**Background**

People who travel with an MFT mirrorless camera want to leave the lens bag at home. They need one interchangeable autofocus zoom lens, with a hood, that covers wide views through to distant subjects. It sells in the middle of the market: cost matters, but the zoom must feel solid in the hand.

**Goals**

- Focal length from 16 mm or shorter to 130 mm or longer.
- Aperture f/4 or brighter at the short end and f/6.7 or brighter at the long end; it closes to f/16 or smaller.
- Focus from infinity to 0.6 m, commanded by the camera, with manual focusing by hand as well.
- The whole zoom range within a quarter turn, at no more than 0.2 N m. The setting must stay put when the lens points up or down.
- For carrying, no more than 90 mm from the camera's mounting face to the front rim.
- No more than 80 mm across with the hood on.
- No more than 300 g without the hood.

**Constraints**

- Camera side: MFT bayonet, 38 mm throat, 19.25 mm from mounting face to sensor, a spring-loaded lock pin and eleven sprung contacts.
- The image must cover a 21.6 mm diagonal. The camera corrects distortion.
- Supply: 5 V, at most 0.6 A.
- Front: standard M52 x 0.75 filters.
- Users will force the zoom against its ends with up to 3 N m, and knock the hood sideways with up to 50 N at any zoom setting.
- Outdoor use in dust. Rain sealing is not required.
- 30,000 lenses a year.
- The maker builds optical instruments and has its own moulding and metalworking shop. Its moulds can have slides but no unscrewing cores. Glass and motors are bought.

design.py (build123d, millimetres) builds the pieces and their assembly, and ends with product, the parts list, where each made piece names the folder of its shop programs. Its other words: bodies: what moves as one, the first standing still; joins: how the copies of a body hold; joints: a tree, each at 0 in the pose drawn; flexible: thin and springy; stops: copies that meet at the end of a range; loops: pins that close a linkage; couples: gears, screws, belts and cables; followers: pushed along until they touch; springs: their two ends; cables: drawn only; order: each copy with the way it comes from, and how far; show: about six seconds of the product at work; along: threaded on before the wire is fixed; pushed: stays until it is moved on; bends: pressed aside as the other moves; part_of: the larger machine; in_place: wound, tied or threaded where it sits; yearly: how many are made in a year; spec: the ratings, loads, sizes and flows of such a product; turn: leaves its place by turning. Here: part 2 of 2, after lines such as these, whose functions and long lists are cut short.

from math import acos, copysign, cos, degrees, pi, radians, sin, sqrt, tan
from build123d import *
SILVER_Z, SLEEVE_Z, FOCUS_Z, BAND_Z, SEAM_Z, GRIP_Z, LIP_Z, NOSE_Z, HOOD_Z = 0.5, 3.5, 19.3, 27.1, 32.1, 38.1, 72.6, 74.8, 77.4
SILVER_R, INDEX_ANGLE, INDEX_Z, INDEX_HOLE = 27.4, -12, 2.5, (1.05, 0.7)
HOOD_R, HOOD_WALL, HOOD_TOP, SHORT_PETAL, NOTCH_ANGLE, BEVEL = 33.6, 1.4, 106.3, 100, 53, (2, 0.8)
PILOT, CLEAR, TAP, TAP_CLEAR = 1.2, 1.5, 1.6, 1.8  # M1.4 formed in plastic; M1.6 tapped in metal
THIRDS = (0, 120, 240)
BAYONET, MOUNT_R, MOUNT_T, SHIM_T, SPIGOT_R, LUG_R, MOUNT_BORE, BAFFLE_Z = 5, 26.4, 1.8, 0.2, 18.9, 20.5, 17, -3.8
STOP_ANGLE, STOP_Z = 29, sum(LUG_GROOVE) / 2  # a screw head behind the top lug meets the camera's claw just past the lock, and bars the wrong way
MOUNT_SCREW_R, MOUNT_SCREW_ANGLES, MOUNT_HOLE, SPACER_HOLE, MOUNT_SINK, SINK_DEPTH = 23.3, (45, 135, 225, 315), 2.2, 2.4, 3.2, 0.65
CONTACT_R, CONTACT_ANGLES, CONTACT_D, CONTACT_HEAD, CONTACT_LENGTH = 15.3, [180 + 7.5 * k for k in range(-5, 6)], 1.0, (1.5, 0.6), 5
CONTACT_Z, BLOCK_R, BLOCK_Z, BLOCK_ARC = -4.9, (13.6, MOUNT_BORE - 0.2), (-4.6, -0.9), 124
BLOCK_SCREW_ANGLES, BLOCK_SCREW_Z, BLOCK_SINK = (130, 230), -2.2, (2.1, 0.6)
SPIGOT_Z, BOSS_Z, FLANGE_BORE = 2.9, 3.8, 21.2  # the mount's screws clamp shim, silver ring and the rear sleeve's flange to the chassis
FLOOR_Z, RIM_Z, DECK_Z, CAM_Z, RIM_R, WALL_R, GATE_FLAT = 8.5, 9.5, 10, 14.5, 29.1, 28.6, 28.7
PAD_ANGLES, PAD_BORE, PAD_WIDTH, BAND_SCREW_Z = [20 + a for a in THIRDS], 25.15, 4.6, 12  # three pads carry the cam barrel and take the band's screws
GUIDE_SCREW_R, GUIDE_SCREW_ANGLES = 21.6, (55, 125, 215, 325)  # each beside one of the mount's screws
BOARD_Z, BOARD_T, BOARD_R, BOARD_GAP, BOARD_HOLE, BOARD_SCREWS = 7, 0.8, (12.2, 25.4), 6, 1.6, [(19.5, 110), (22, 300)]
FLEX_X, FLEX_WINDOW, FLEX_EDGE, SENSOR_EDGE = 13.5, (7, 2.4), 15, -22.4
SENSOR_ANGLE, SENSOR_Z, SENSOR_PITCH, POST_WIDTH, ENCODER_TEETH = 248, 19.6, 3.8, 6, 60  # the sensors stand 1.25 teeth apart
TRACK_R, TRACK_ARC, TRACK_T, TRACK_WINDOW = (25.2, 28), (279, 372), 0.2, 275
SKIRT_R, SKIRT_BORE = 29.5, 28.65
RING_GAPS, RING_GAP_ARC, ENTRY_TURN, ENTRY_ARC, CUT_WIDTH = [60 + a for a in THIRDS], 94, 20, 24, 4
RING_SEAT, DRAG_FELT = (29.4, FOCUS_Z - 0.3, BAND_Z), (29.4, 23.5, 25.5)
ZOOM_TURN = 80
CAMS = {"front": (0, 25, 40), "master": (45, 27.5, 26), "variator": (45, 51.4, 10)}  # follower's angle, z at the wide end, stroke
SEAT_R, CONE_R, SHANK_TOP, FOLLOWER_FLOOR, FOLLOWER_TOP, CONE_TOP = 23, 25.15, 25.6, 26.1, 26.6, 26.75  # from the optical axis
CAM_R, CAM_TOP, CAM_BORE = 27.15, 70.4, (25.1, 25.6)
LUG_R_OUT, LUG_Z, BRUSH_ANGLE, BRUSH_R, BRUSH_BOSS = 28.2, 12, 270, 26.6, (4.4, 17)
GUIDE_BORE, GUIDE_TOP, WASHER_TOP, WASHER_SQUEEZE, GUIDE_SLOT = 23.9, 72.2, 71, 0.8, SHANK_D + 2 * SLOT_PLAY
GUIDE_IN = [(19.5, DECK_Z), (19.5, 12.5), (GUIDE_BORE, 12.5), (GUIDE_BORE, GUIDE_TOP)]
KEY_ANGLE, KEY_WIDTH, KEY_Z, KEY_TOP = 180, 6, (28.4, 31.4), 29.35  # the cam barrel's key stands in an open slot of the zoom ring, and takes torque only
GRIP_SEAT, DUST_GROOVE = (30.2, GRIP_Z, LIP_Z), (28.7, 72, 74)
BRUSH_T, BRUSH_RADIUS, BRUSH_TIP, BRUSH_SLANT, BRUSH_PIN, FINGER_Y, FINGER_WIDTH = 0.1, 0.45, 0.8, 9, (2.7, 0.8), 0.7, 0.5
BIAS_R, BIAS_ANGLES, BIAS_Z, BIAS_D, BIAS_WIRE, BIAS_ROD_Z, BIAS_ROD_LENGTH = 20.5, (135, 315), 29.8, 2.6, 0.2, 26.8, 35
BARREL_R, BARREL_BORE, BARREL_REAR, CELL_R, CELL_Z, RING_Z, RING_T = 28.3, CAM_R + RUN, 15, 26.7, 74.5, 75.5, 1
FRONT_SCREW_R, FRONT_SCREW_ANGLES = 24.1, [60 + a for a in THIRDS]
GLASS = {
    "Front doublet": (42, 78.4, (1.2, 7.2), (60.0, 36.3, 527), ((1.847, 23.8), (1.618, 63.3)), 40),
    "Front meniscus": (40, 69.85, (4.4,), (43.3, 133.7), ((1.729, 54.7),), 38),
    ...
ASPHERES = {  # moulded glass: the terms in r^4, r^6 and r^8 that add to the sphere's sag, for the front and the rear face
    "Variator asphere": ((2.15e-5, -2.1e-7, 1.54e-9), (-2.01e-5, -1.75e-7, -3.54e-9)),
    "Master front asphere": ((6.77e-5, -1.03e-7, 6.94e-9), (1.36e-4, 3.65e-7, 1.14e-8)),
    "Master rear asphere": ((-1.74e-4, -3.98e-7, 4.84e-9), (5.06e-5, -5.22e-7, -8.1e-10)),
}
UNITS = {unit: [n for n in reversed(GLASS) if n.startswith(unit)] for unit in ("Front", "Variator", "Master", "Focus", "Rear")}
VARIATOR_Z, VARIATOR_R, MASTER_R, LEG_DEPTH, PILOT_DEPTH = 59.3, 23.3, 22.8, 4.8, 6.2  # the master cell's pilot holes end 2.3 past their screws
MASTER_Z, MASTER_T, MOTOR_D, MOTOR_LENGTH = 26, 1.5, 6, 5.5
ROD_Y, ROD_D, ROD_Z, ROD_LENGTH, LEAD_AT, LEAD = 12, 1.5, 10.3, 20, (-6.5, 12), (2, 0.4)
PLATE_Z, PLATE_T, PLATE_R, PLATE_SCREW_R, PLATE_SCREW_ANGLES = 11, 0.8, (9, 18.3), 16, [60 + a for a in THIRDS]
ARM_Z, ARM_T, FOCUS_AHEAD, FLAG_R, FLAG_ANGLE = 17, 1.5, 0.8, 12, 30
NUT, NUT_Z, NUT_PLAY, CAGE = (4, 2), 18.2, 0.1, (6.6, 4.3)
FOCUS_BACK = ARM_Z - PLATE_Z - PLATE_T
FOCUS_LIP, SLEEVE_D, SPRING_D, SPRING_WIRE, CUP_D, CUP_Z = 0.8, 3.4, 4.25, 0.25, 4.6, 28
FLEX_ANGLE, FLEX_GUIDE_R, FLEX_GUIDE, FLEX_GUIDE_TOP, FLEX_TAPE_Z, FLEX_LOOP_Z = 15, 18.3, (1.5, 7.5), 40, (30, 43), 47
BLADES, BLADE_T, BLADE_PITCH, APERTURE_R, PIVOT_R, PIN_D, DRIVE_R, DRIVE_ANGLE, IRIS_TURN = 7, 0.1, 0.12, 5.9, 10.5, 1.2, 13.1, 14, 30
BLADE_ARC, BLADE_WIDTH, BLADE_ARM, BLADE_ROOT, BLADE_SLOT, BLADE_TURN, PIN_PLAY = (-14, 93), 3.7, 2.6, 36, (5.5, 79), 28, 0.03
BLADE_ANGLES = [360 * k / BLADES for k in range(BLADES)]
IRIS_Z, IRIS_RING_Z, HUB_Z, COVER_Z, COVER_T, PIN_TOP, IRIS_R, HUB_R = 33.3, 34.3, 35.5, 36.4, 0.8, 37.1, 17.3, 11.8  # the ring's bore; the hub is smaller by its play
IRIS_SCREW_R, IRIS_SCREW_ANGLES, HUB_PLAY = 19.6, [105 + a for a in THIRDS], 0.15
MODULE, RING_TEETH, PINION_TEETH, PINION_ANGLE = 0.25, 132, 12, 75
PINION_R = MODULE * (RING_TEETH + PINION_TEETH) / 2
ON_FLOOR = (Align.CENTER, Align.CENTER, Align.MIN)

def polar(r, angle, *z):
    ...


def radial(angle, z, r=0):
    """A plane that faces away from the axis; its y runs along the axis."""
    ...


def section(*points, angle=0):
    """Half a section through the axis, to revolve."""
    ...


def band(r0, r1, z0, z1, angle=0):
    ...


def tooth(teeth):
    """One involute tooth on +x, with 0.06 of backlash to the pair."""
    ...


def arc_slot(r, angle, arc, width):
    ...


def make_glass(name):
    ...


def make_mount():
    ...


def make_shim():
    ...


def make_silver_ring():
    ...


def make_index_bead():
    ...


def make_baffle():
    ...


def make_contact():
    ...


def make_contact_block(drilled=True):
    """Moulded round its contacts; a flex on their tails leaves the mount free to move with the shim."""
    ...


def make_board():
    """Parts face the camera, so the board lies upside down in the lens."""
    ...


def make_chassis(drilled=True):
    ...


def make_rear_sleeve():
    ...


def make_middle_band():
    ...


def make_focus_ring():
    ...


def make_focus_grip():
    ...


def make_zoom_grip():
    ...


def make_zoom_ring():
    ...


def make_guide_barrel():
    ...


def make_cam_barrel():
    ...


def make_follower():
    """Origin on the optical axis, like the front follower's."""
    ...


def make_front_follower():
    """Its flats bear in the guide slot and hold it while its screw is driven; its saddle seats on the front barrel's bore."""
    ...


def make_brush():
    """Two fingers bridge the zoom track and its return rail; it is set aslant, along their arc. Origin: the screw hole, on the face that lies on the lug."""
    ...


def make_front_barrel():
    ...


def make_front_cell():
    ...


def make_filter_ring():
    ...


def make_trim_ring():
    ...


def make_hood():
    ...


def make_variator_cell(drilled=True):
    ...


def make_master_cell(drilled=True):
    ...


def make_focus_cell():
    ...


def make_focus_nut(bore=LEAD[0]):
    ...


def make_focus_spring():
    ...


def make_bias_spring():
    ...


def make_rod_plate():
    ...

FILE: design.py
def iris_outline():
    """A disc with three ears, for base and cover."""
    with BuildSketch() as outline:
        Circle(IRIS_R)
        with PolarLocations(IRIS_SCREW_R - 2, len(THIRDS), IRIS_SCREW_ANGLES[0]):
            SlotCenterToCenter(4, 4.4)
        Circle(APERTURE_R, mode=Mode.SUBTRACT)
        with Locations(*[polar(IRIS_SCREW_R, a) for a in IRIS_SCREW_ANGLES]):
            Circle(CLEAR / 2, mode=Mode.SUBTRACT)
    return outline.sketch

def make_iris_base():
    with BuildPart() as base:
        with BuildSketch(Plane.XY.offset(IRIS_Z)):
            add(iris_outline())
            with Locations(polar(PINION_R, PINION_ANGLE)):  # the motor's seat
                Circle(3.6)
                Circle(2.225, mode=Mode.SUBTRACT)
        extrude(amount=IRIS_RING_Z - IRIS_Z)
        revolve(band(APERTURE_R, HUB_R - HUB_PLAY, IRIS_RING_Z, HUB_Z))
        revolve(band(0, 9.3, IRIS_Z, IRIS_RING_Z + 0.1), mode=Mode.SUBTRACT)  # register on the master cell
        with Locations(*[polar(PIVOT_R, a, HUB_Z) for a in BLADE_ANGLES]):
            Cylinder(PIN_D / 2, PIN_TOP - HUB_Z, align=ON_FLOOR)
        with Locations(*[polar(IRIS_SCREW_R, a, IRIS_RING_Z) for a in IRIS_SCREW_ANGLES]):
            Cylinder(1.8, COVER_Z - IRIS_RING_Z, align=ON_FLOOR)
            Hole(CLEAR / 2, 3)
    return base.part


def make_iris_ring():
    with BuildPart() as ring:
        step = 360 / RING_TEETH
        with BuildSketch(Plane.XY.offset(IRIS_RING_Z)):
            Circle(MODULE * (RING_TEETH / 2 - 1.25))
            Circle(HUB_R, mode=Mode.SUBTRACT)
            with Locations(*[Rot(0, 0, PINION_ANGLE + k * step) for k in range(-14, 4)]):
                add(tooth(RING_TEETH))
        extrude(amount=HUB_Z - IRIS_RING_Z - 0.1)
        with Locations(*[polar(DRIVE_R, a + DRIVE_ANGLE, IRIS_RING_Z) for a in BLADE_ANGLES]):
            Cylinder(PIN_D / 2, PIN_TOP - IRIS_RING_Z, align=ON_FLOOR)
        with Locations((0, 0, IRIS_RING_Z)), PolarLocations(15.2, BLADES, DRIVE_ANGLE - 12):  # pads under the cover keep the teeth in mesh
            Cylinder(PIN_D / 2, COVER_Z - IRIS_RING_Z - 0.15, align=ON_FLOOR)
    return ring.part


def make_iris_blade():
    """Origin on the optical axis, pivot on +x."""
    with BuildPart() as blade:
        (start, end), (run, slant), back = BLADE_ARC, BLADE_SLOT, APERTURE_R + BLADE_WIDTH
        pivot, pin = Vector(PIVOT_R, 0), Vector(polar(DRIVE_R, DRIVE_ANGLE))
        with BuildSketch():
            Circle(back)
            Polygon((0, 0), polar(40, start), polar(40, end), align=None, mode=Mode.INTERSECT)
            Polygon(polar(back, start), pivot + (0.4, -1.2), pivot + (0, 1.2), polar(back, BLADE_ROOT), align=None)
            SlotCenterPoint((pivot + pin) / 2, pin, BLADE_ARM)
            with Locations(pin + polar(run / 2, slant)):
                SlotCenterToCenter(run, BLADE_ARM, rotation=slant)
                SlotCenterToCenter(run + 0.3, PIN_D + 2 * PIN_PLAY, rotation=slant, mode=Mode.SUBTRACT)
            Circle(APERTURE_R, mode=Mode.SUBTRACT)
            with Locations(pivot):
                Circle(PIN_D / 2 + PIN_PLAY, mode=Mode.SUBTRACT)
        extrude(amount=BLADE_T)
    return blade.part


def make_iris_cover():
    with BuildPart() as cover:
        with BuildSketch():
            add(iris_outline())
            with PolarLocations(PIVOT_R, BLADES):
                Circle(PIN_D / 2 + 0.1, mode=Mode.SUBTRACT)
            add([arc_slot(DRIVE_R, a + DRIVE_ANGLE + IRIS_TURN / 2, IRIS_TURN - 1.2, PIN_D + 0.3) for a in BLADE_ANGLES], mode=Mode.SUBTRACT)  # their ends stop the ring
        extrude(amount=COVER_T)
    return cover.part


# Bought parts
def make_screw(d, length, head_d, head_h):
    """A precision screw with a cross recess; a head_h of 0 gives a countersunk one."""
    with BuildPart() as screw:
        if head_h:
            Cylinder(head_d / 2, head_h, align=ON_FLOOR)
        else:
            Cone(d / 2, head_d / 2, (head_d - d) / 2, align=(Align.CENTER, Align.CENTER, Align.MAX))
        Cylinder(d / 2, length, align=(Align.CENTER, Align.CENTER, Align.MAX))
        with Locations((0, 0, head_h)), PolarLocations(0, 2, angular_range=180):
            Box(0.6 * head_d, 0.3, 0.7, mode=Mode.SUBTRACT)
    return screw.part


def make_rod(length):
    with BuildPart() as rod:
        Cylinder(ROD_D / 2, length, align=ON_FLOOR)
        chamfer(rod.edges().filter_by(GeomType.CIRCLE), 0.15)
    return rod.part


def make_motor(pilot_d, pilot_h):
    """Origin on the mounting face, shaft along +z."""
    with BuildPart() as motor:
        Cylinder(MOTOR_D / 2, MOTOR_LENGTH, align=(Align.CENTER, Align.CENTER, Align.MAX))
        Cylinder(pilot_d / 2, pilot_h, align=ON_FLOOR)
        with Locations((MOTOR_D / 2, 0, -3)):  # terminals
            Box(1.6, 3, 1.6)
        Hole(0.53, 4)
    return motor.part


def make_lead_screw():
    with BuildPart() as screw:
        end = MASTER_Z + MASTER_T - PLATE_Z - PLATE_T - 0.1
        revolve(section((0, -3.95), (0.5, -3.95), (0.5, 1.55), (LEAD[0] / 2, 1.55), (LEAD[0] / 2, end), (0.5, end), (0.5, end + 1.1), (0, end + 1.1)))
    return screw.part


def make_pinion():
    with BuildPart() as pinion:
        with BuildSketch(Plane.XY.offset(IRIS_RING_Z - IRIS_Z + 0.05)):
            Circle(MODULE * (PINION_TEETH / 2 - 1.25))
            with PolarLocations(0, PINION_TEETH, 180 / PINION_TEETH):
                add(tooth(PINION_TEETH))
        extrude(amount=1)
        revolve(band(0, 0.5, -3.95, 2))
    return pinion.part


def make_home_gate():
    with BuildPart() as gate:
        Box(2.6, 4.5, 2.9, align=ON_FLOOR)
        with Locations((0, 0, 1)):
            Box(3, 2, 2, align=ON_FLOOR, mode=Mode.SUBTRACT)
    return gate.part


def make_ring_sensor():
    """Drawn in one with the stiffened end of its flex"""
    with BuildPart() as sensor:
        Box(1.2, 1.4, 1.8, align=ON_FLOOR)
    return sensor.part


def make_zoom_track():
    with BuildPart() as track:
        revolve(band(*TRACK_R, 0, TRACK_T, TRACK_ARC[0]), revolution_arc=TRACK_ARC[1] - TRACK_ARC[0])
    return track.part

def make_felt(groove, thickness):
    with BuildPart() as felt:
        revolve(band(groove[0] + thickness, *groove))
    return felt.part


def make_wave_washer():
    """Four waves, drawn at their free height, into the cam barrel and the guide barrel's flange, which they press apart with about 7 N; 0.2 of lift flattens them."""
    thickness, height = 0.4, WASHER_TOP - CAM_TOP + WASHER_SQUEEZE
    wave = lambda r: Edge.make_spline([polar(r, a, (height - thickness) * (1 - cos(radians(4 * a))) / 2) for a in range(0, 360, 10)], periodic=True)
    with BuildPart() as washer:
        add(Solid.extrude(Face.make_surface_from_curves(wave(25.7), wave(27)), (0, 0, thickness)))
    return washer.part


def at(r=0, angle=0, z=0, flip=False):
    """A place in the product, from radius, angle and height over the flange."""
    return Pos(*polar(r, angle, z + BAYONET)) * Rot(0, 0, angle) * Rot(180 * flip, 0, 0)


def outward(angle, z, r=0):
    return radial(angle, z + BAYONET, r).location


AXIS = at()
LEAD_PLACE = Pos(*LEAD_AT, MASTER_Z + MASTER_T + BAYONET) * Rot(180, 0, 0)
BRUSH_PLACE = Location(polar(BRUSH_R, BRUSH_ANGLE, LUG_Z), BRUSH_ANGLE + 90 + BRUSH_SLANT) * Rot(180, 0, 0)
PINION_PLACE = at(PINION_R, PINION_ANGLE, IRIS_Z) * Rot(0, 0, -90)
INNER_FOLLOWERS = [(CAMS[unit][0] + a, CAMS[unit][1]) for unit in ("master", "variator") for a in THIRDS]
FRONT_FOLLOWERS = [(CAMS["front"][0] + a, CAMS["front"][1]) for a in THIRDS]
SCREWS = {"Long screw": (1.4, 7, 2.5, 0.5), "Short screw": (1.4, 3.5, 2.5, 0.5), "Countersunk screw": (1.6, 4, 2.8, 0),
          "Barrel screw": (TAP, 4, 2.8, 0.5), "Mount screw": (2, 8, 3, 0.6), "Block screw": (1.4, 4.5, 2, 0.5), "Stop screw": (TAP, 2, 2.3, 1.1)}

if __name__ == "__main__":
    long_screw, short_screw, sunk_screw, barrel_screw, mount_screw, block_screw, stop_screw = (make_screw(*size) for size in SCREWS.values())
    contact, follower, front_follower, blade = make_contact(), make_follower(), make_front_follower(), make_iris_blade()
    rod, bias_rod, bias_spring, sensor = make_rod(ROD_LENGTH), make_rod(BIAS_ROD_LENGTH), make_bias_spring(), make_ring_sensor()
    assembly = Compound(children=[
        AXIS * make_chassis(),  # Chassis-1
        AXIS * make_mount(),  # Mount-1
        at(z=MOUNT_T) * make_shim(),  # Shim-1
        AXIS * make_silver_ring(),  # Silver ring-1
        outward(INDEX_ANGLE, INDEX_Z, SILVER_R) * make_index_bead(),  # Index bead-1
        AXIS * make_baffle(),  # Baffle-1
        AXIS * make_contact_block(),  # Contact block-1
        *[at(CONTACT_R, a, CONTACT_Z) * contact for a in CONTACT_ANGLES],  # Contact
        at(z=BOARD_Z, flip=True) * make_board(),  # Main board-1
        AXIS * make_rear_sleeve(),  # Rear sleeve-1
        AXIS * make_middle_band(),  # Middle band-1
        AXIS * make_felt(DRAG_FELT, 0.4),  # Drag felt-1
        AXIS * make_focus_ring(),  # Focus ring-1
        AXIS * make_focus_grip(),  # Focus grip-1
        *[at(28.1, SENSOR_ANGLE, SENSOR_Z) * Pos(0, side * SENSOR_PITCH / 2) * sensor for side in (-1, 1)],  # Ring sensor
        at(z=DECK_Z - TRACK_T - 0.05) * make_zoom_track(),  # Zoom track-1
        AXIS * make_guide_barrel(),  # Guide barrel-1
        at(z=CAM_TOP - WASHER_SQUEEZE / 2) * make_wave_washer(),  # Wave washer-1
        AXIS * make_cam_barrel(),  # Cam barrel-1
        AXIS * BRUSH_PLACE * make_brush(),  # Zoom brush-1
        AXIS * make_zoom_ring(),  # Zoom ring-1
        AXIS * make_zoom_grip(),  # Zoom grip-1
        AXIS * make_felt(DUST_GROOVE, -0.5),  # Dust felt-1
        AXIS * make_front_barrel(),  # Front barrel-1
        *[outward(a, z) * front_follower for a, z in FRONT_FOLLOWERS],  # Front follower
        AXIS * make_front_cell(),  # Front cell-1
        AXIS * make_filter_ring(),  # Filter ring-1
        AXIS * make_trim_ring(),  # Trim ring-1
        AXIS * make_hood(),  # Hood-1
        AXIS * make_variator_cell(),  # Variator cell-1
        AXIS * make_master_cell(),  # Master cell-1
        *[outward(a, z) * follower for a, z in INNER_FOLLOWERS],  # Follower
        *[at(ROD_Y, a, ROD_Z) * rod for a in (90, 270)],  # Guide rod
        *[at(BIAS_R, a, BIAS_ROD_Z) * bias_rod for a in BIAS_ANGLES],  # Spring rod
        *[at(BIAS_R, a, BIAS_Z) * bias_spring for a in BIAS_ANGLES],  # Bias spring
        at(z=PLATE_Z) * make_rod_plate(),  # Rod plate-1
        LEAD_PLACE * make_motor(3, MASTER_T),  # Focus motor-1
        LEAD_PLACE * make_lead_screw(),  # Lead screw-1
        AXIS * make_focus_cell(),  # Focus cell-1
        at(z=NUT_Z) * Pos(*LEAD_AT) * make_focus_nut(),  # Focus nut-1
        at(ROD_Y, 90, ARM_Z + ARM_T) * make_focus_spring(),  # Focus spring-1
        at(FLAG_R, FLAG_ANGLE, MASTER_Z, flip=True) * make_home_gate(),  # Home gate-1
        AXIS * make_iris_base(),  # Iris base-1
        AXIS * make_iris_ring(),  # Iris ring-1
        *[at(0, a, HUB_Z + 0.02 + k * BLADE_PITCH) * blade for k, a in enumerate(BLADE_ANGLES)],  # Iris blade
        at(z=COVER_Z) * make_iris_cover(),  # Iris cover-1
        PINION_PLACE * make_motor(4.4, IRIS_RING_Z - IRIS_Z),  # Iris motor-1
        PINION_PLACE * make_pinion(),  # Iris pinion-1
        AXIS * make_glass("Front doublet"),  # Front doublet-1
        AXIS * make_glass("Front meniscus"),  # Front meniscus-1
        AXIS * make_glass("Variator asphere"),  # Variator asphere-1
        AXIS * make_glass("Variator concave lens"),  # Variator concave lens-1
        AXIS * make_glass("Variator convex lens"),  # Variator convex lens-1
        AXIS * make_glass("Variator meniscus"),  # Variator meniscus-1
        AXIS * make_glass("Master front asphere"),  # Master front asphere-1
        AXIS * make_glass("Master front doublet"),  # Master front doublet-1
        AXIS * make_glass("Master rear asphere"),  # Master rear asphere-1
        AXIS * make_glass("Master rear doublet"),  # Master rear doublet-1
        AXIS * make_glass("Focus doublet"),  # Focus doublet-1
        AXIS * make_glass("Rear convex lens"),  # Rear convex lens-1
        AXIS * make_glass("Rear meniscus"),  # Rear meniscus-1
        *[outward(a, z, FOLLOWER_FLOOR) * long_screw for a, z in INNER_FOLLOWERS],  # Long screw
        *[at(IRIS_SCREW_R, a, COVER_Z + COVER_T) * long_screw for a in IRIS_SCREW_ANGLES],  # Long screw
        *[at(PLATE_SCREW_R, a, PLATE_Z, flip=True) * short_screw for a in PLATE_SCREW_ANGLES],  # Short screw
        *[at(r, a, BOARD_Z - BOARD_T, flip=True) * short_screw for r, a in BOARD_SCREWS],  # Short screw
        at(BRUSH_R, BRUSH_ANGLE, LUG_Z - BRUSH_T, flip=True) * short_screw,  # Short screw
        *[outward(a, z, BARREL_R - 0.05) * sunk_screw for a, z in FRONT_FOLLOWERS],  # Countersunk screw
        *[outward(a, BAND_SCREW_Z, SKIRT_R - 0.05) * sunk_screw for a in PAD_ANGLES],  # Countersunk screw
        *[at(GUIDE_SCREW_R, a, FLOOR_Z, flip=True) * barrel_screw for a in GUIDE_SCREW_ANGLES],  # Barrel screw
        *[at(FRONT_SCREW_R, a, RING_Z + RING_T) * barrel_screw for a in FRONT_SCREW_ANGLES],  # Barrel screw
        *[at(MOUNT_SCREW_R, a, SINK_DEPTH, flip=True) * mount_screw for a in MOUNT_SCREW_ANGLES],  # Mount screw
        *[outward(a, BLOCK_SCREW_Z, SPIGOT_R - BLOCK_SINK[1]) * block_screw for a in BLOCK_SCREW_ANGLES],  # Block screw
        outward(STOP_ANGLE, STOP_Z, SPIGOT_R) * stop_screw,  # Stop screw-1
    ])


def copies(piece, first=1, last=None):
    return [f"{piece}-{k}" for k in range(first, (last or first) + 1)]


def made(material, finish, *names, **more):
    return {name: {"folder": name.lower().replace(" ", "_"), "material": material, "finish": finish, **more} for name in names}


def thread(male, d, pitch, z0, z1):
    return {"threads": [{"male": male, "d": d, "pitch": pitch, "from": [0, 0, z0], "to": [0, 0, z1]}]}


def screw(name, text, pitch, standard="JCIS 10-70"):
    d, length, head_d, head_h = SCREWS[name]
    return {name: {"bought": f"{text} M{d} x {length}, {standard}", "finish": "blackened steel", "material": "steel", **thread(True, d, pitch, 0 if head_h else (d - head_d) / 2, -length)}}


def glass(name):
    d, _, thicknesses, radii, types, _ = GLASS[name]
    text = f"coated optical glass, {d} mm, thickness {thicknesses}, radii {radii}, index and Abbe number {types}"
    return {"bought": text + (f", aspheric terms {ASPHERES[name]}" if name in ASPHERES else ""), "material": "glass", "finish": "clear"}


def point(r, angle, z):
    return list(at(r, angle, z).position)


def front(*names, travel=90):
    return {"put": [*names], "from": [0, 0, 1], "travel": travel}


def rear(*names, travel=90):
    return {"put": [*names], "from": [0, 0, -1], "travel": travel}


def side(name, angle):
    return {"put": [name], "from": polar(1, angle, 0), "travel": 12}


def glazed(unit, cell):
    return [{"put": [cell]}, *[front(f"{name}-1", travel=20) for name in UNITS[unit]]]


def joint(name, kind, on, place, span, **more):
    return {"name": name, "type": kind, "on": on, "moves": name, "at": place, "axis": [0, 0, 1], **({"range": span} if span else {}), **more}


def master_lead(pin, terminal, way, edge, via):
    """One conductor of the master unit's flex: round an edge of its guide, over the loop, down the guide barrel's bore and through the floor to the board's connector."""
    y, up, down = 0.5 * (pin - 6.5), [0, 0, 1], [0, 0, -1]
    inner, outer, (flange_r, flange_z) = FLEX_GUIDE_R + FLEX_GUIDE[0] / 2 + 0.3, GUIDE_BORE - 0.4, GUIDE_IN[1]
    lane = lambda r, z, across=y: list((at(r, FLEX_ANGLE, z) * Pos(0, across)).position)
    return [["master", list(terminal.position), way], ["master", *via], ["master", lane(inner + 0.5, FLEX_TAPE_Z[0] - 1, edge), polar(1, FLEX_ANGLE, 0)],
            ["master", lane(inner, FLEX_TAPE_Z[0]), up],
            # The loop's bend is free; it is drawn moving with the variator, which travels nearly as far
            ["variator", lane(inner, FLEX_LOOP_Z), up], ["variator", lane(outer, FLEX_LOOP_Z), down],
            ["frame", lane(outer, FLEX_TAPE_Z[1]), down], ["frame", lane(outer, flange_z + 2), down], ["frame", lane(flange_r, flange_z + 0.5), polar(-1, FLEX_ANGLE, 0)],
            ["frame", [FLEX_X, y, FLOOR_Z + BAYONET], down], ["frame", [FLEX_EDGE + 2, y, BOARD_Z - BOARD_T + BAYONET - 0.4], [1, 0, 0]]]


def sensor_lead(pin, terminal, way, slot, *via):
    """One conductor of the flex from the ring sensors and the zoom track, down through a slot in the floor and round the board's edge."""
    return [["frame", list(terminal.position), way], *[["frame", *p] for p in via], ["frame", point(25.5 + 0.2 * pin, slot, FLOOR_Z + 0.3), [0, 0, -1]],
            ["frame", [0.5 * (5.5 - pin), SENSOR_EDGE - 1, BOARD_Z + BAYONET], [0, 0, -1]],
            ["frame", [0.5 * (5.5 - pin), SENSOR_EDGE + 2, BOARD_Z - BOARD_T + BAYONET - 0.4], [0, 1, 0]]]


def contact_lead(pin, angle):
    """One conductor of the flex from the contacts' tails, in a slack bow to the board's connector."""
    y = 0.5 * (6 - pin)
    return [["frame", point(CONTACT_R, angle, CONTACT_Z + CONTACT_LENGTH), [0, 0, 1]], ["frame", [-12.6, y, BOSS_Z + BAYONET], [0, 0, 1]],
            ["frame", [-FLEX_EDGE - 2, y, BOARD_Z - BOARD_T + BAYONET - 0.4], [-1, 0, 0]]]


LEADS = [
    *[master_lead(1 + k, LEAD_PLACE * Pos(3.8, 0.6 * k - 0.9, -3.4), [1, 0, 0], 4.4 + 0.3 * k, (point(12 + 0.4 * k, 45, 31), [1, 0, 0])) for k in range(4)],
    *[master_lead(5 + k, PINION_PLACE * Pos(3.8, 0.6 * k - 0.9, -3), [0.9, -0.4, 0], 5.6 + 0.3 * k, (point(16 + 0.4 * k, 45, 30), [0.9, -0.4, 0])) for k in range(4)],
    *[master_lead(9 + k, at(FLAG_R + 0.6 * k - 0.9, FLAG_ANGLE, MASTER_Z - 1.5) * Pos(0, -2.25), [0.5, -0.9, 0], 0.3 * k - 5.3,
                  ([FLEX_X, 0.5 * k - 1.5, MASTER_Z + MASTER_T + BAYONET], [0, 0, 1])) for k in range(4)],
    *[sensor_lead(1 + k, at(25.7 + 0.5 * k, TRACK_ARC[0], DECK_Z - 0.15), [-1, -0.15, 0], TRACK_WINDOW) for k in range(3)],
    *[sensor_lead(4 + k, at(27.7 + 0.4 * (k % 3), SENSOR_ANGLE, SENSOR_Z + 0.5) * Pos(0, s * 1.2), polar(-s, SENSOR_ANGLE + 90, 0), SENSOR_ANGLE,
                  (list((at(27.5 + 0.4 * (k % 3), SENSOR_ANGLE, 11) * Pos(0, s * 0.3)).position), [0, 0, -1])) for k, s in enumerate((-1, -1, -1, 1, 1, 1))],
    *[contact_lead(pin, a) for pin, a in enumerate(CONTACT_ANGLES, 1)],
]
ALU, BLACK, ANODISED = "aluminium 6061-T6", "black plastic", "#141416 anodised aluminium"  # the last is the look of the anodised magnesium
CELLS = {"Front": "Front cell-1", "Variator": "Variator cell-1", "Master": "Master cell-1", "Focus": "Focus cell-1", "Rear": "Chassis-1"}
GLASSES = {unit: [f"{name}-1" for name in names] for unit, names in UNITS.items()}
FOCUS_MOTOR, IRIS_MOTOR = "6 mm stepper motor, 5 V, 40 ohm, 0.2 mNm, with M2 lead screw", "6 mm stepper motor, 5 V, 40 ohm, 0.2 mNm, with 12-tooth pinion"
LEAD_RATIO = LEAD[1] / 360

product = {
    "name": "Zoom camera lens 14-150 mm with petal hood",
    "yearly": 30000,
    "pieces": {
        **made("PBT-GF30", BLACK, "Chassis", "Cam barrel", "Front cell", "Variator cell", "Master cell", "Focus cell"),
        **made("PC", BLACK, "Iris base", "Contact block"),
        **made("ABS", BLACK, "Trim ring", "Baffle"),
        **made("PC", "#141416 plastic", "Hood", "Filter ring"),
        **made("ABS", "light grey plastic", "Index bead"),
        **made("acetal (POM)", "white plastic", "Follower", "Front follower", "Focus nut", "Focus ring"),
        **made("acetal (POM)", BLACK, "Iris ring"),
        **made("rubber EPDM", "black rubber", "Zoom grip", "Focus grip"),
        **made("magnesium AZ31", ANODISED, "Zoom ring", "Front barrel", "Guide barrel", "Middle band", "Rear sleeve"),
        **made(ALU, "aluminium", "Silver ring"),
        **made("brass C360", "chrome", "Mount"),
        **made("brass C260", "brass", "Shim"),
        **made("brass C260", "gold", "Contact"),
        **made("phosphor bronze", "gold", "Zoom brush", flexible=True),
        **made("spring steel", "blackened steel", "Iris blade"),
        **made("steel DC01", "blackened steel", "Iris cover", "Rod plate"),
        **made("stainless steel 304", "stainless steel", "Focus spring", "Bias spring"),
        **made("FR4", "green", "Main board"),
        **{name: glass(name) for name in GLASS},
        "Focus motor": {"bought": FOCUS_MOTOR, "finish": "steel", "grams": 1},
        "Lead screw": {"bought": FOCUS_MOTOR, "finish": "stainless steel", "material": "stainless steel", **thread(True, *LEAD, 1.55, 15.6)},
        "Iris motor": {"bought": IRIS_MOTOR, "finish": "steel", "grams": 1},
        "Iris pinion": {"bought": IRIS_MOTOR, "finish": "brass", "material": "brass"},
        "Home gate": {"bought": "slotted photo-interrupter, 3.3 V", "finish": BLACK, "grams": 0.05},
        "Ring sensor": {"bought": "photo-reflector, 3.3 V", "finish": BLACK, "grams": 0.01},
        "Zoom track": {"bought": "film potentiometer track with return rail, 10 kohm, self-adhesive", "finish": "brown plastic", "grams": 0.03},
        "Guide rod": {"bought": f"ISO2338 {ROD_D}x{ROD_LENGTH}"},
        "Spring rod": {"bought": f"ground steel rod {ROD_D} x {BIAS_ROD_LENGTH}", "material": "steel", "finish": "blackened steel"},
        "Wave washer": {"bought": "wave spring washer 51.4 x 54 x 0.4, 1.4 high, to order", "material": "spring steel", "finish": "steel", "flexible": True},
        "Dust felt": {"bought": "self-adhesive felt tape 2 x 0.5", "material": "felt", "finish": "black felt"},
        "Drag felt": {"bought": "self-adhesive felt tape 2 x 0.4", "material": "felt", "finish": "black felt"},
        **screw("Long screw", "thread-forming pan screw", -0.3),
        **screw("Short screw", "thread-forming pan screw", -0.3),
        **screw("Countersunk screw", "thread-forming countersunk screw", -0.35),
        **screw("Barrel screw", "pan screw with nylon patch", 0.35),
        **screw("Block screw", "thread-forming pan screw", -0.3),
        **screw("Mount screw", "thread-forming pan screw", -0.4),
        **screw("Stop screw", "small-head pan screw with nylon patch", 0.35, "DIN 920"),
    },
    "bodies": {
        "frame": ["Chassis-1"],
        "zoom": ["Cam barrel-1", "Zoom ring-1", "Zoom grip-1", "Dust felt-1", "Zoom brush-1", "Short screw-6"],
        "front": ["Front barrel-1", "Front cell-1", "Filter ring-1", "Trim ring-1", "Hood-1", *GLASSES["Front"], *copies("Front follower", 1, 3),
                  *copies("Countersunk screw", 1, 3), *copies("Barrel screw", 5, 7)],
        "variator": ["Variator cell-1", *GLASSES["Variator"], *copies("Follower", 4, 6), *copies("Long screw", 4, 6)],
        "master": ["Master cell-1", *GLASSES["Master"], *copies("Follower", 1, 3), *copies("Long screw", 1, 3), *copies("Long screw", 7, 9), *copies("Guide rod", 1, 2),
                   "Rod plate-1", *copies("Short screw", 1, 3), "Focus motor-1", "Focus spring-1", "Home gate-1", "Iris base-1", "Iris cover-1", "Iris motor-1",
                   *copies("Spring rod", 1, 2), *copies("Bias spring", 1, 2)],
        "focus": ["Focus cell-1", "Focus nut-1", *GLASSES["Focus"]],
        "lead screw": ["Lead screw-1"],
        "focus ring": ["Focus ring-1", "Focus grip-1"],
        "pinion": ["Iris pinion-1"],
        "iris": ["Iris ring-1"],
        **{f"blade {k}": [f"Iris blade-{k}"] for k in range(1, BLADES + 1)},
    },

    "joins": [
        *[[lens, CELLS[unit], "glue"] for unit in CELLS for lens in GLASSES[unit]],
        *[[contact, "Contact block-1", "overmould"] for contact in copies("Contact", 1, 11)],
        *[[rod, "Master cell-1", "glue"] for rod in (*copies("Guide rod", 1, 2), *copies("Spring rod", 1, 2))],
        *[[part, "Chassis-1", "glue"] for part in ("Ring sensor-1", "Ring sensor-2", "Zoom track-1")],
        ["Focus motor-1", "Master cell-1", "glue"], ["Home gate-1", "Master cell-1", "glue"], ["Iris motor-1", "Iris base-1", "glue"],
        ["Zoom grip-1", "Zoom ring-1", "press"], ["Focus grip-1", "Focus ring-1", "press"],  # stretched on, and held by their own tension
        ["Dust felt-1", "Zoom ring-1", "glue"], ["Drag felt-1", "Middle band-1", "glue"], ["Index bead-1", "Silver ring-1", "glue"],
        ["Trim ring-1", "Filter ring-1", "glue"], ["Baffle-1", "Mount-1", "snap"],
        ["Hood-1", "Filter ring-1", "snap"],  # a bayonet with a stop and a detent; the user takes it off with a quarter turn
    ],

    "joints": [
        joint("zoom", "hinge", "frame", point(0, 0, KEY_Z[0]), [0, ZOOM_TURN], holds_by=["Wave washer-1", "Cam barrel-1"]),
        *[joint(unit, "slide", "frame", point(0, 0, z), [0, stroke]) for unit, (_, z, stroke) in CAMS.items()],
        # The focus ring drives nothing: its comb is counted, and the controller steps the focus motor to match
        joint("focus ring", "hinge", "frame", point(0, 0, FOCUS_Z), None, holds_by=["Drag felt-1", "Focus ring-1"]),
        joint("lead screw", "hinge", "master", list(LEAD_PLACE.position), [-FOCUS_AHEAD / LEAD_RATIO, FOCUS_BACK / LEAD_RATIO]),
        joint("focus", "slide", "master", point(ROD_Y, 90, ARM_Z), [-FOCUS_BACK, FOCUS_AHEAD]),
        joint("pinion", "hinge", "master", list(PINION_PLACE.position), [-IRIS_TURN * RING_TEETH / PINION_TEETH, 0]),
        joint("iris", "hinge", "master", point(0, 0, HUB_Z), [0, IRIS_TURN]),
        *[joint(f"blade {k}", "hinge", "master", point(PIVOT_R, a, HUB_Z), [0, BLADE_TURN]) for k, a in enumerate(BLADE_ANGLES, 1)],
    ],
    "stops": [
        *[{"joint": "zoom", "at": end, "between": ["Cam barrel-1", "Chassis-1"]} for end in (0, ZOOM_TURN)],
        *[{"joint": "iris", "at": end, "between": ["Iris ring-1", "Iris cover-1"]} for end in (0, IRIS_TURN)],
        {"joint": "focus", "at": FOCUS_AHEAD, "between": ["Focus cell-1", "Master cell-1"]},
        {"joint": "focus", "at": -FOCUS_BACK, "between": ["Focus cell-1", "Rod plate-1"]},
    ],
    "loops": [{"between": [f"blade {k}", "iris"], "type": "slot", "at": point(DRIVE_R, a + DRIVE_ANGLE, HUB_Z), "axis": [0, 0, 1], "along": polar(1, a + BLADE_SLOT[1], 0)}
              for k, a in enumerate(BLADE_ANGLES, 1)],
    "couples": [
        *[{"follows": unit, "drive": "zoom", "ratio": CAMS[unit][2] / ZOOM_TURN, "between": [follower, "Cam barrel-1"]}
          for unit, follower in (("front", "Front follower-1"), ("variator", "Follower-4"))],
        {"follows": "focus", "drive": "lead screw", "ratio": -LEAD_RATIO, "between": ["Focus nut-1", "Lead screw-1"]},
        {"follows": "iris", "drive": "pinion", "ratio": -PINION_TEETH / RING_TEETH, "between": ["Iris ring-1", "Iris pinion-1"]},
    ],
    "followers": [{"joint": "master", "between": ["Follower-1", "Cam barrel-1"], "pushed": True}],
    "bends": [["Zoom brush-1", "Zoom track-1"], ["Wave washer-1", "Cam barrel-1"]],
    "springs": [{"copy": "Focus spring-1", "from": ["master", point(ROD_Y, 90, CUP_Z)], "to": ["focus", point(ROD_Y, 90, ARM_Z + ARM_T)]},
                *[{"copy": f"Bias spring-{k}", "from": ["master", point(BIAS_R, a, BIAS_Z)], "to": ["variator", point(BIAS_R, a, VARIATOR_Z)]} for k, a in enumerate(BIAS_ANGLES, 1)]],
    # Three bought flex cables, drawn as their single conductors
    "cables": [{"d": 0.25, "finish": "#b8731a plastic", "through": lead} for lead in LEADS],
    "order": [
        {"group": "front unit", "steps": glazed("Front", "Front cell-1")},
        {"group": "variator", "steps": glazed("Variator", "Variator cell-1")},
        {"group": "focus unit", "steps": [*glazed("Focus", "Focus cell-1"), side("Focus nut-1", 180)]},
        {"group": "iris base", "steps": [{"put": ["Iris base-1"]}, rear("Iris motor-1", "Iris pinion-1")]},
        {"group": "master", "steps": [
            *glazed("Master", "Master cell-1"), front("Focus motor-1", "Lead screw-1"), rear("Home gate-1"), rear(*copies("Guide rod", 1, 2)), rear("Focus spring-1"),
            rear("@focus unit"), rear("Rod plate-1"), rear(*copies("Short screw", 1, 3)), front("@iris base"), front("Iris ring-1"),
            *[front(blade) for blade in copies("Iris blade", 1, BLADES)], front("Iris cover-1"), front(*copies("Long screw", 7, 9)),
            front(*copies("Spring rod", 1, 2)), front(*copies("Bias spring", 1, 2))]},
        # The felts are lengths of self-adhesive tape, laid once round and butted
        {"group": "zoom ring", "steps": [{"put": ["Zoom ring-1"]}, {"put": ["Dust felt-1"], "in_place": "wound"}]},
        {"group": "band", "steps": [{"put": ["Middle band-1"]}, {"put": ["Drag felt-1"], "in_place": "wound"}]},
        {"group": "focus ring", "steps": [{"put": ["Focus ring-1"]}, front("Focus grip-1")]},
        {"group": "chassis", "steps": [*glazed("Rear", "Chassis-1"), front("Zoom track-1"), front(*copies("Ring sensor", 1, 2))]},
        {"group": "contacts", "steps": [{"put": copies("Contact", 1, 11)}, front("Contact block-1")]},  # the block is moulded round them
        {"group": "mount", "steps": [{"put": ["Mount-1"]}, side("Stop screw-1", STOP_ANGLE), front("@contacts"), *[side(f"Block screw-{k}", a) for k, a in enumerate(BLOCK_SCREW_ANGLES, 1)]]},
        {"group": "silver ring", "steps": [{"put": ["Silver ring-1"]}, side("Index bead-1", INDEX_ANGLE)]},
        {"put": ["Guide barrel-1"]}, rear("Wave washer-1"), rear("Cam barrel-1"), front("@master"), front("@variator"),
        *[side(f"{piece}-{k}", a) for k, (a, _) in enumerate(INNER_FOLLOWERS, 1) for piece in ("Follower", "Long screw")],
        *[side(f"Front follower-{k}", a) for k, (a, _) in enumerate(FRONT_FOLLOWERS, 1)], front("Front barrel-1"),
        *[side(f"Countersunk screw-{k}", a) for k, (a, _) in enumerate(FRONT_FOLLOWERS, 1)],
        front("@zoom ring"), rear("Zoom brush-1"), rear("Short screw-6"),
        {**rear("@band"), "turn": {"at": point(0, 0, SEAM_Z), "axis": [0, 0, 1], "angle": ENTRY_TURN}}, rear("@focus ring"), rear("@chassis"), rear(*copies("Barrel screw", 1, 4)),
        *[side(f"Countersunk screw-{k}", a) for k, a in enumerate(PAD_ANGLES, 4)], rear("Main board-1"), rear(*copies("Short screw", 4, 5)),
        rear("Rear sleeve-1"), rear("@silver ring"), rear("Shim-1"), rear("@mount"), rear(*copies("Mount screw", 1, 4)), rear("Baffle-1"),
        front("@front unit"), front("Filter ring-1"), front(*copies("Barrel screw", 5, 7)), front("Trim ring-1"), front("Zoom grip-1"),
        {**front("Hood-1"), "turn": {"at": point(0, 0, HOOD_Z), "axis": [0, 0, 1], "angle": 90}},
    ],
    "show": [
        {"move": {"zoom": ZOOM_TURN}, "seconds": 2},
        {"move": {"focus ring": 90, "lead screw": 4200}, "seconds": 1.2},
        {"move": {"pinion": -320}, "seconds": 0.6},
        {"move": {"pinion": 0}, "seconds": 0.6},
        {"move": {"zoom": 0, "lead screw": 0}, "seconds": 2},
    ],
    "part_of": "mirrorless camera",
    "spec": {"size": [None, None, HOOD_TOP + BAYONET], "grams": 300, "volts": 5, "mates": [["Filter ring-1", "M52x0.75"]],
             "work": [{"drive": "zoom", "by": "hand", "out": "front", "travel": CAMS["front"][2], "newtons": 2},
                      {"drive": "lead screw", "by": "motor", "out": "focus", "travel": FOCUS_AHEAD + FOCUS_BACK, "newtons": 0.3, "rated": 0.16}],  # at the board's 100 mA
             "loads": [{"joint": "zoom", "newton_metres": 3}, {"on": "Hood-1", "newtons": 50, "way": [-1, 0, 0], "at": point(HOOD_R, 0, 85)},
                       {"on": "Contact block-1", "newtons": 11, "way": [0, 0, 1], "at": point(CONTACT_R, 180, BLOCK_Z[0])}]},
}
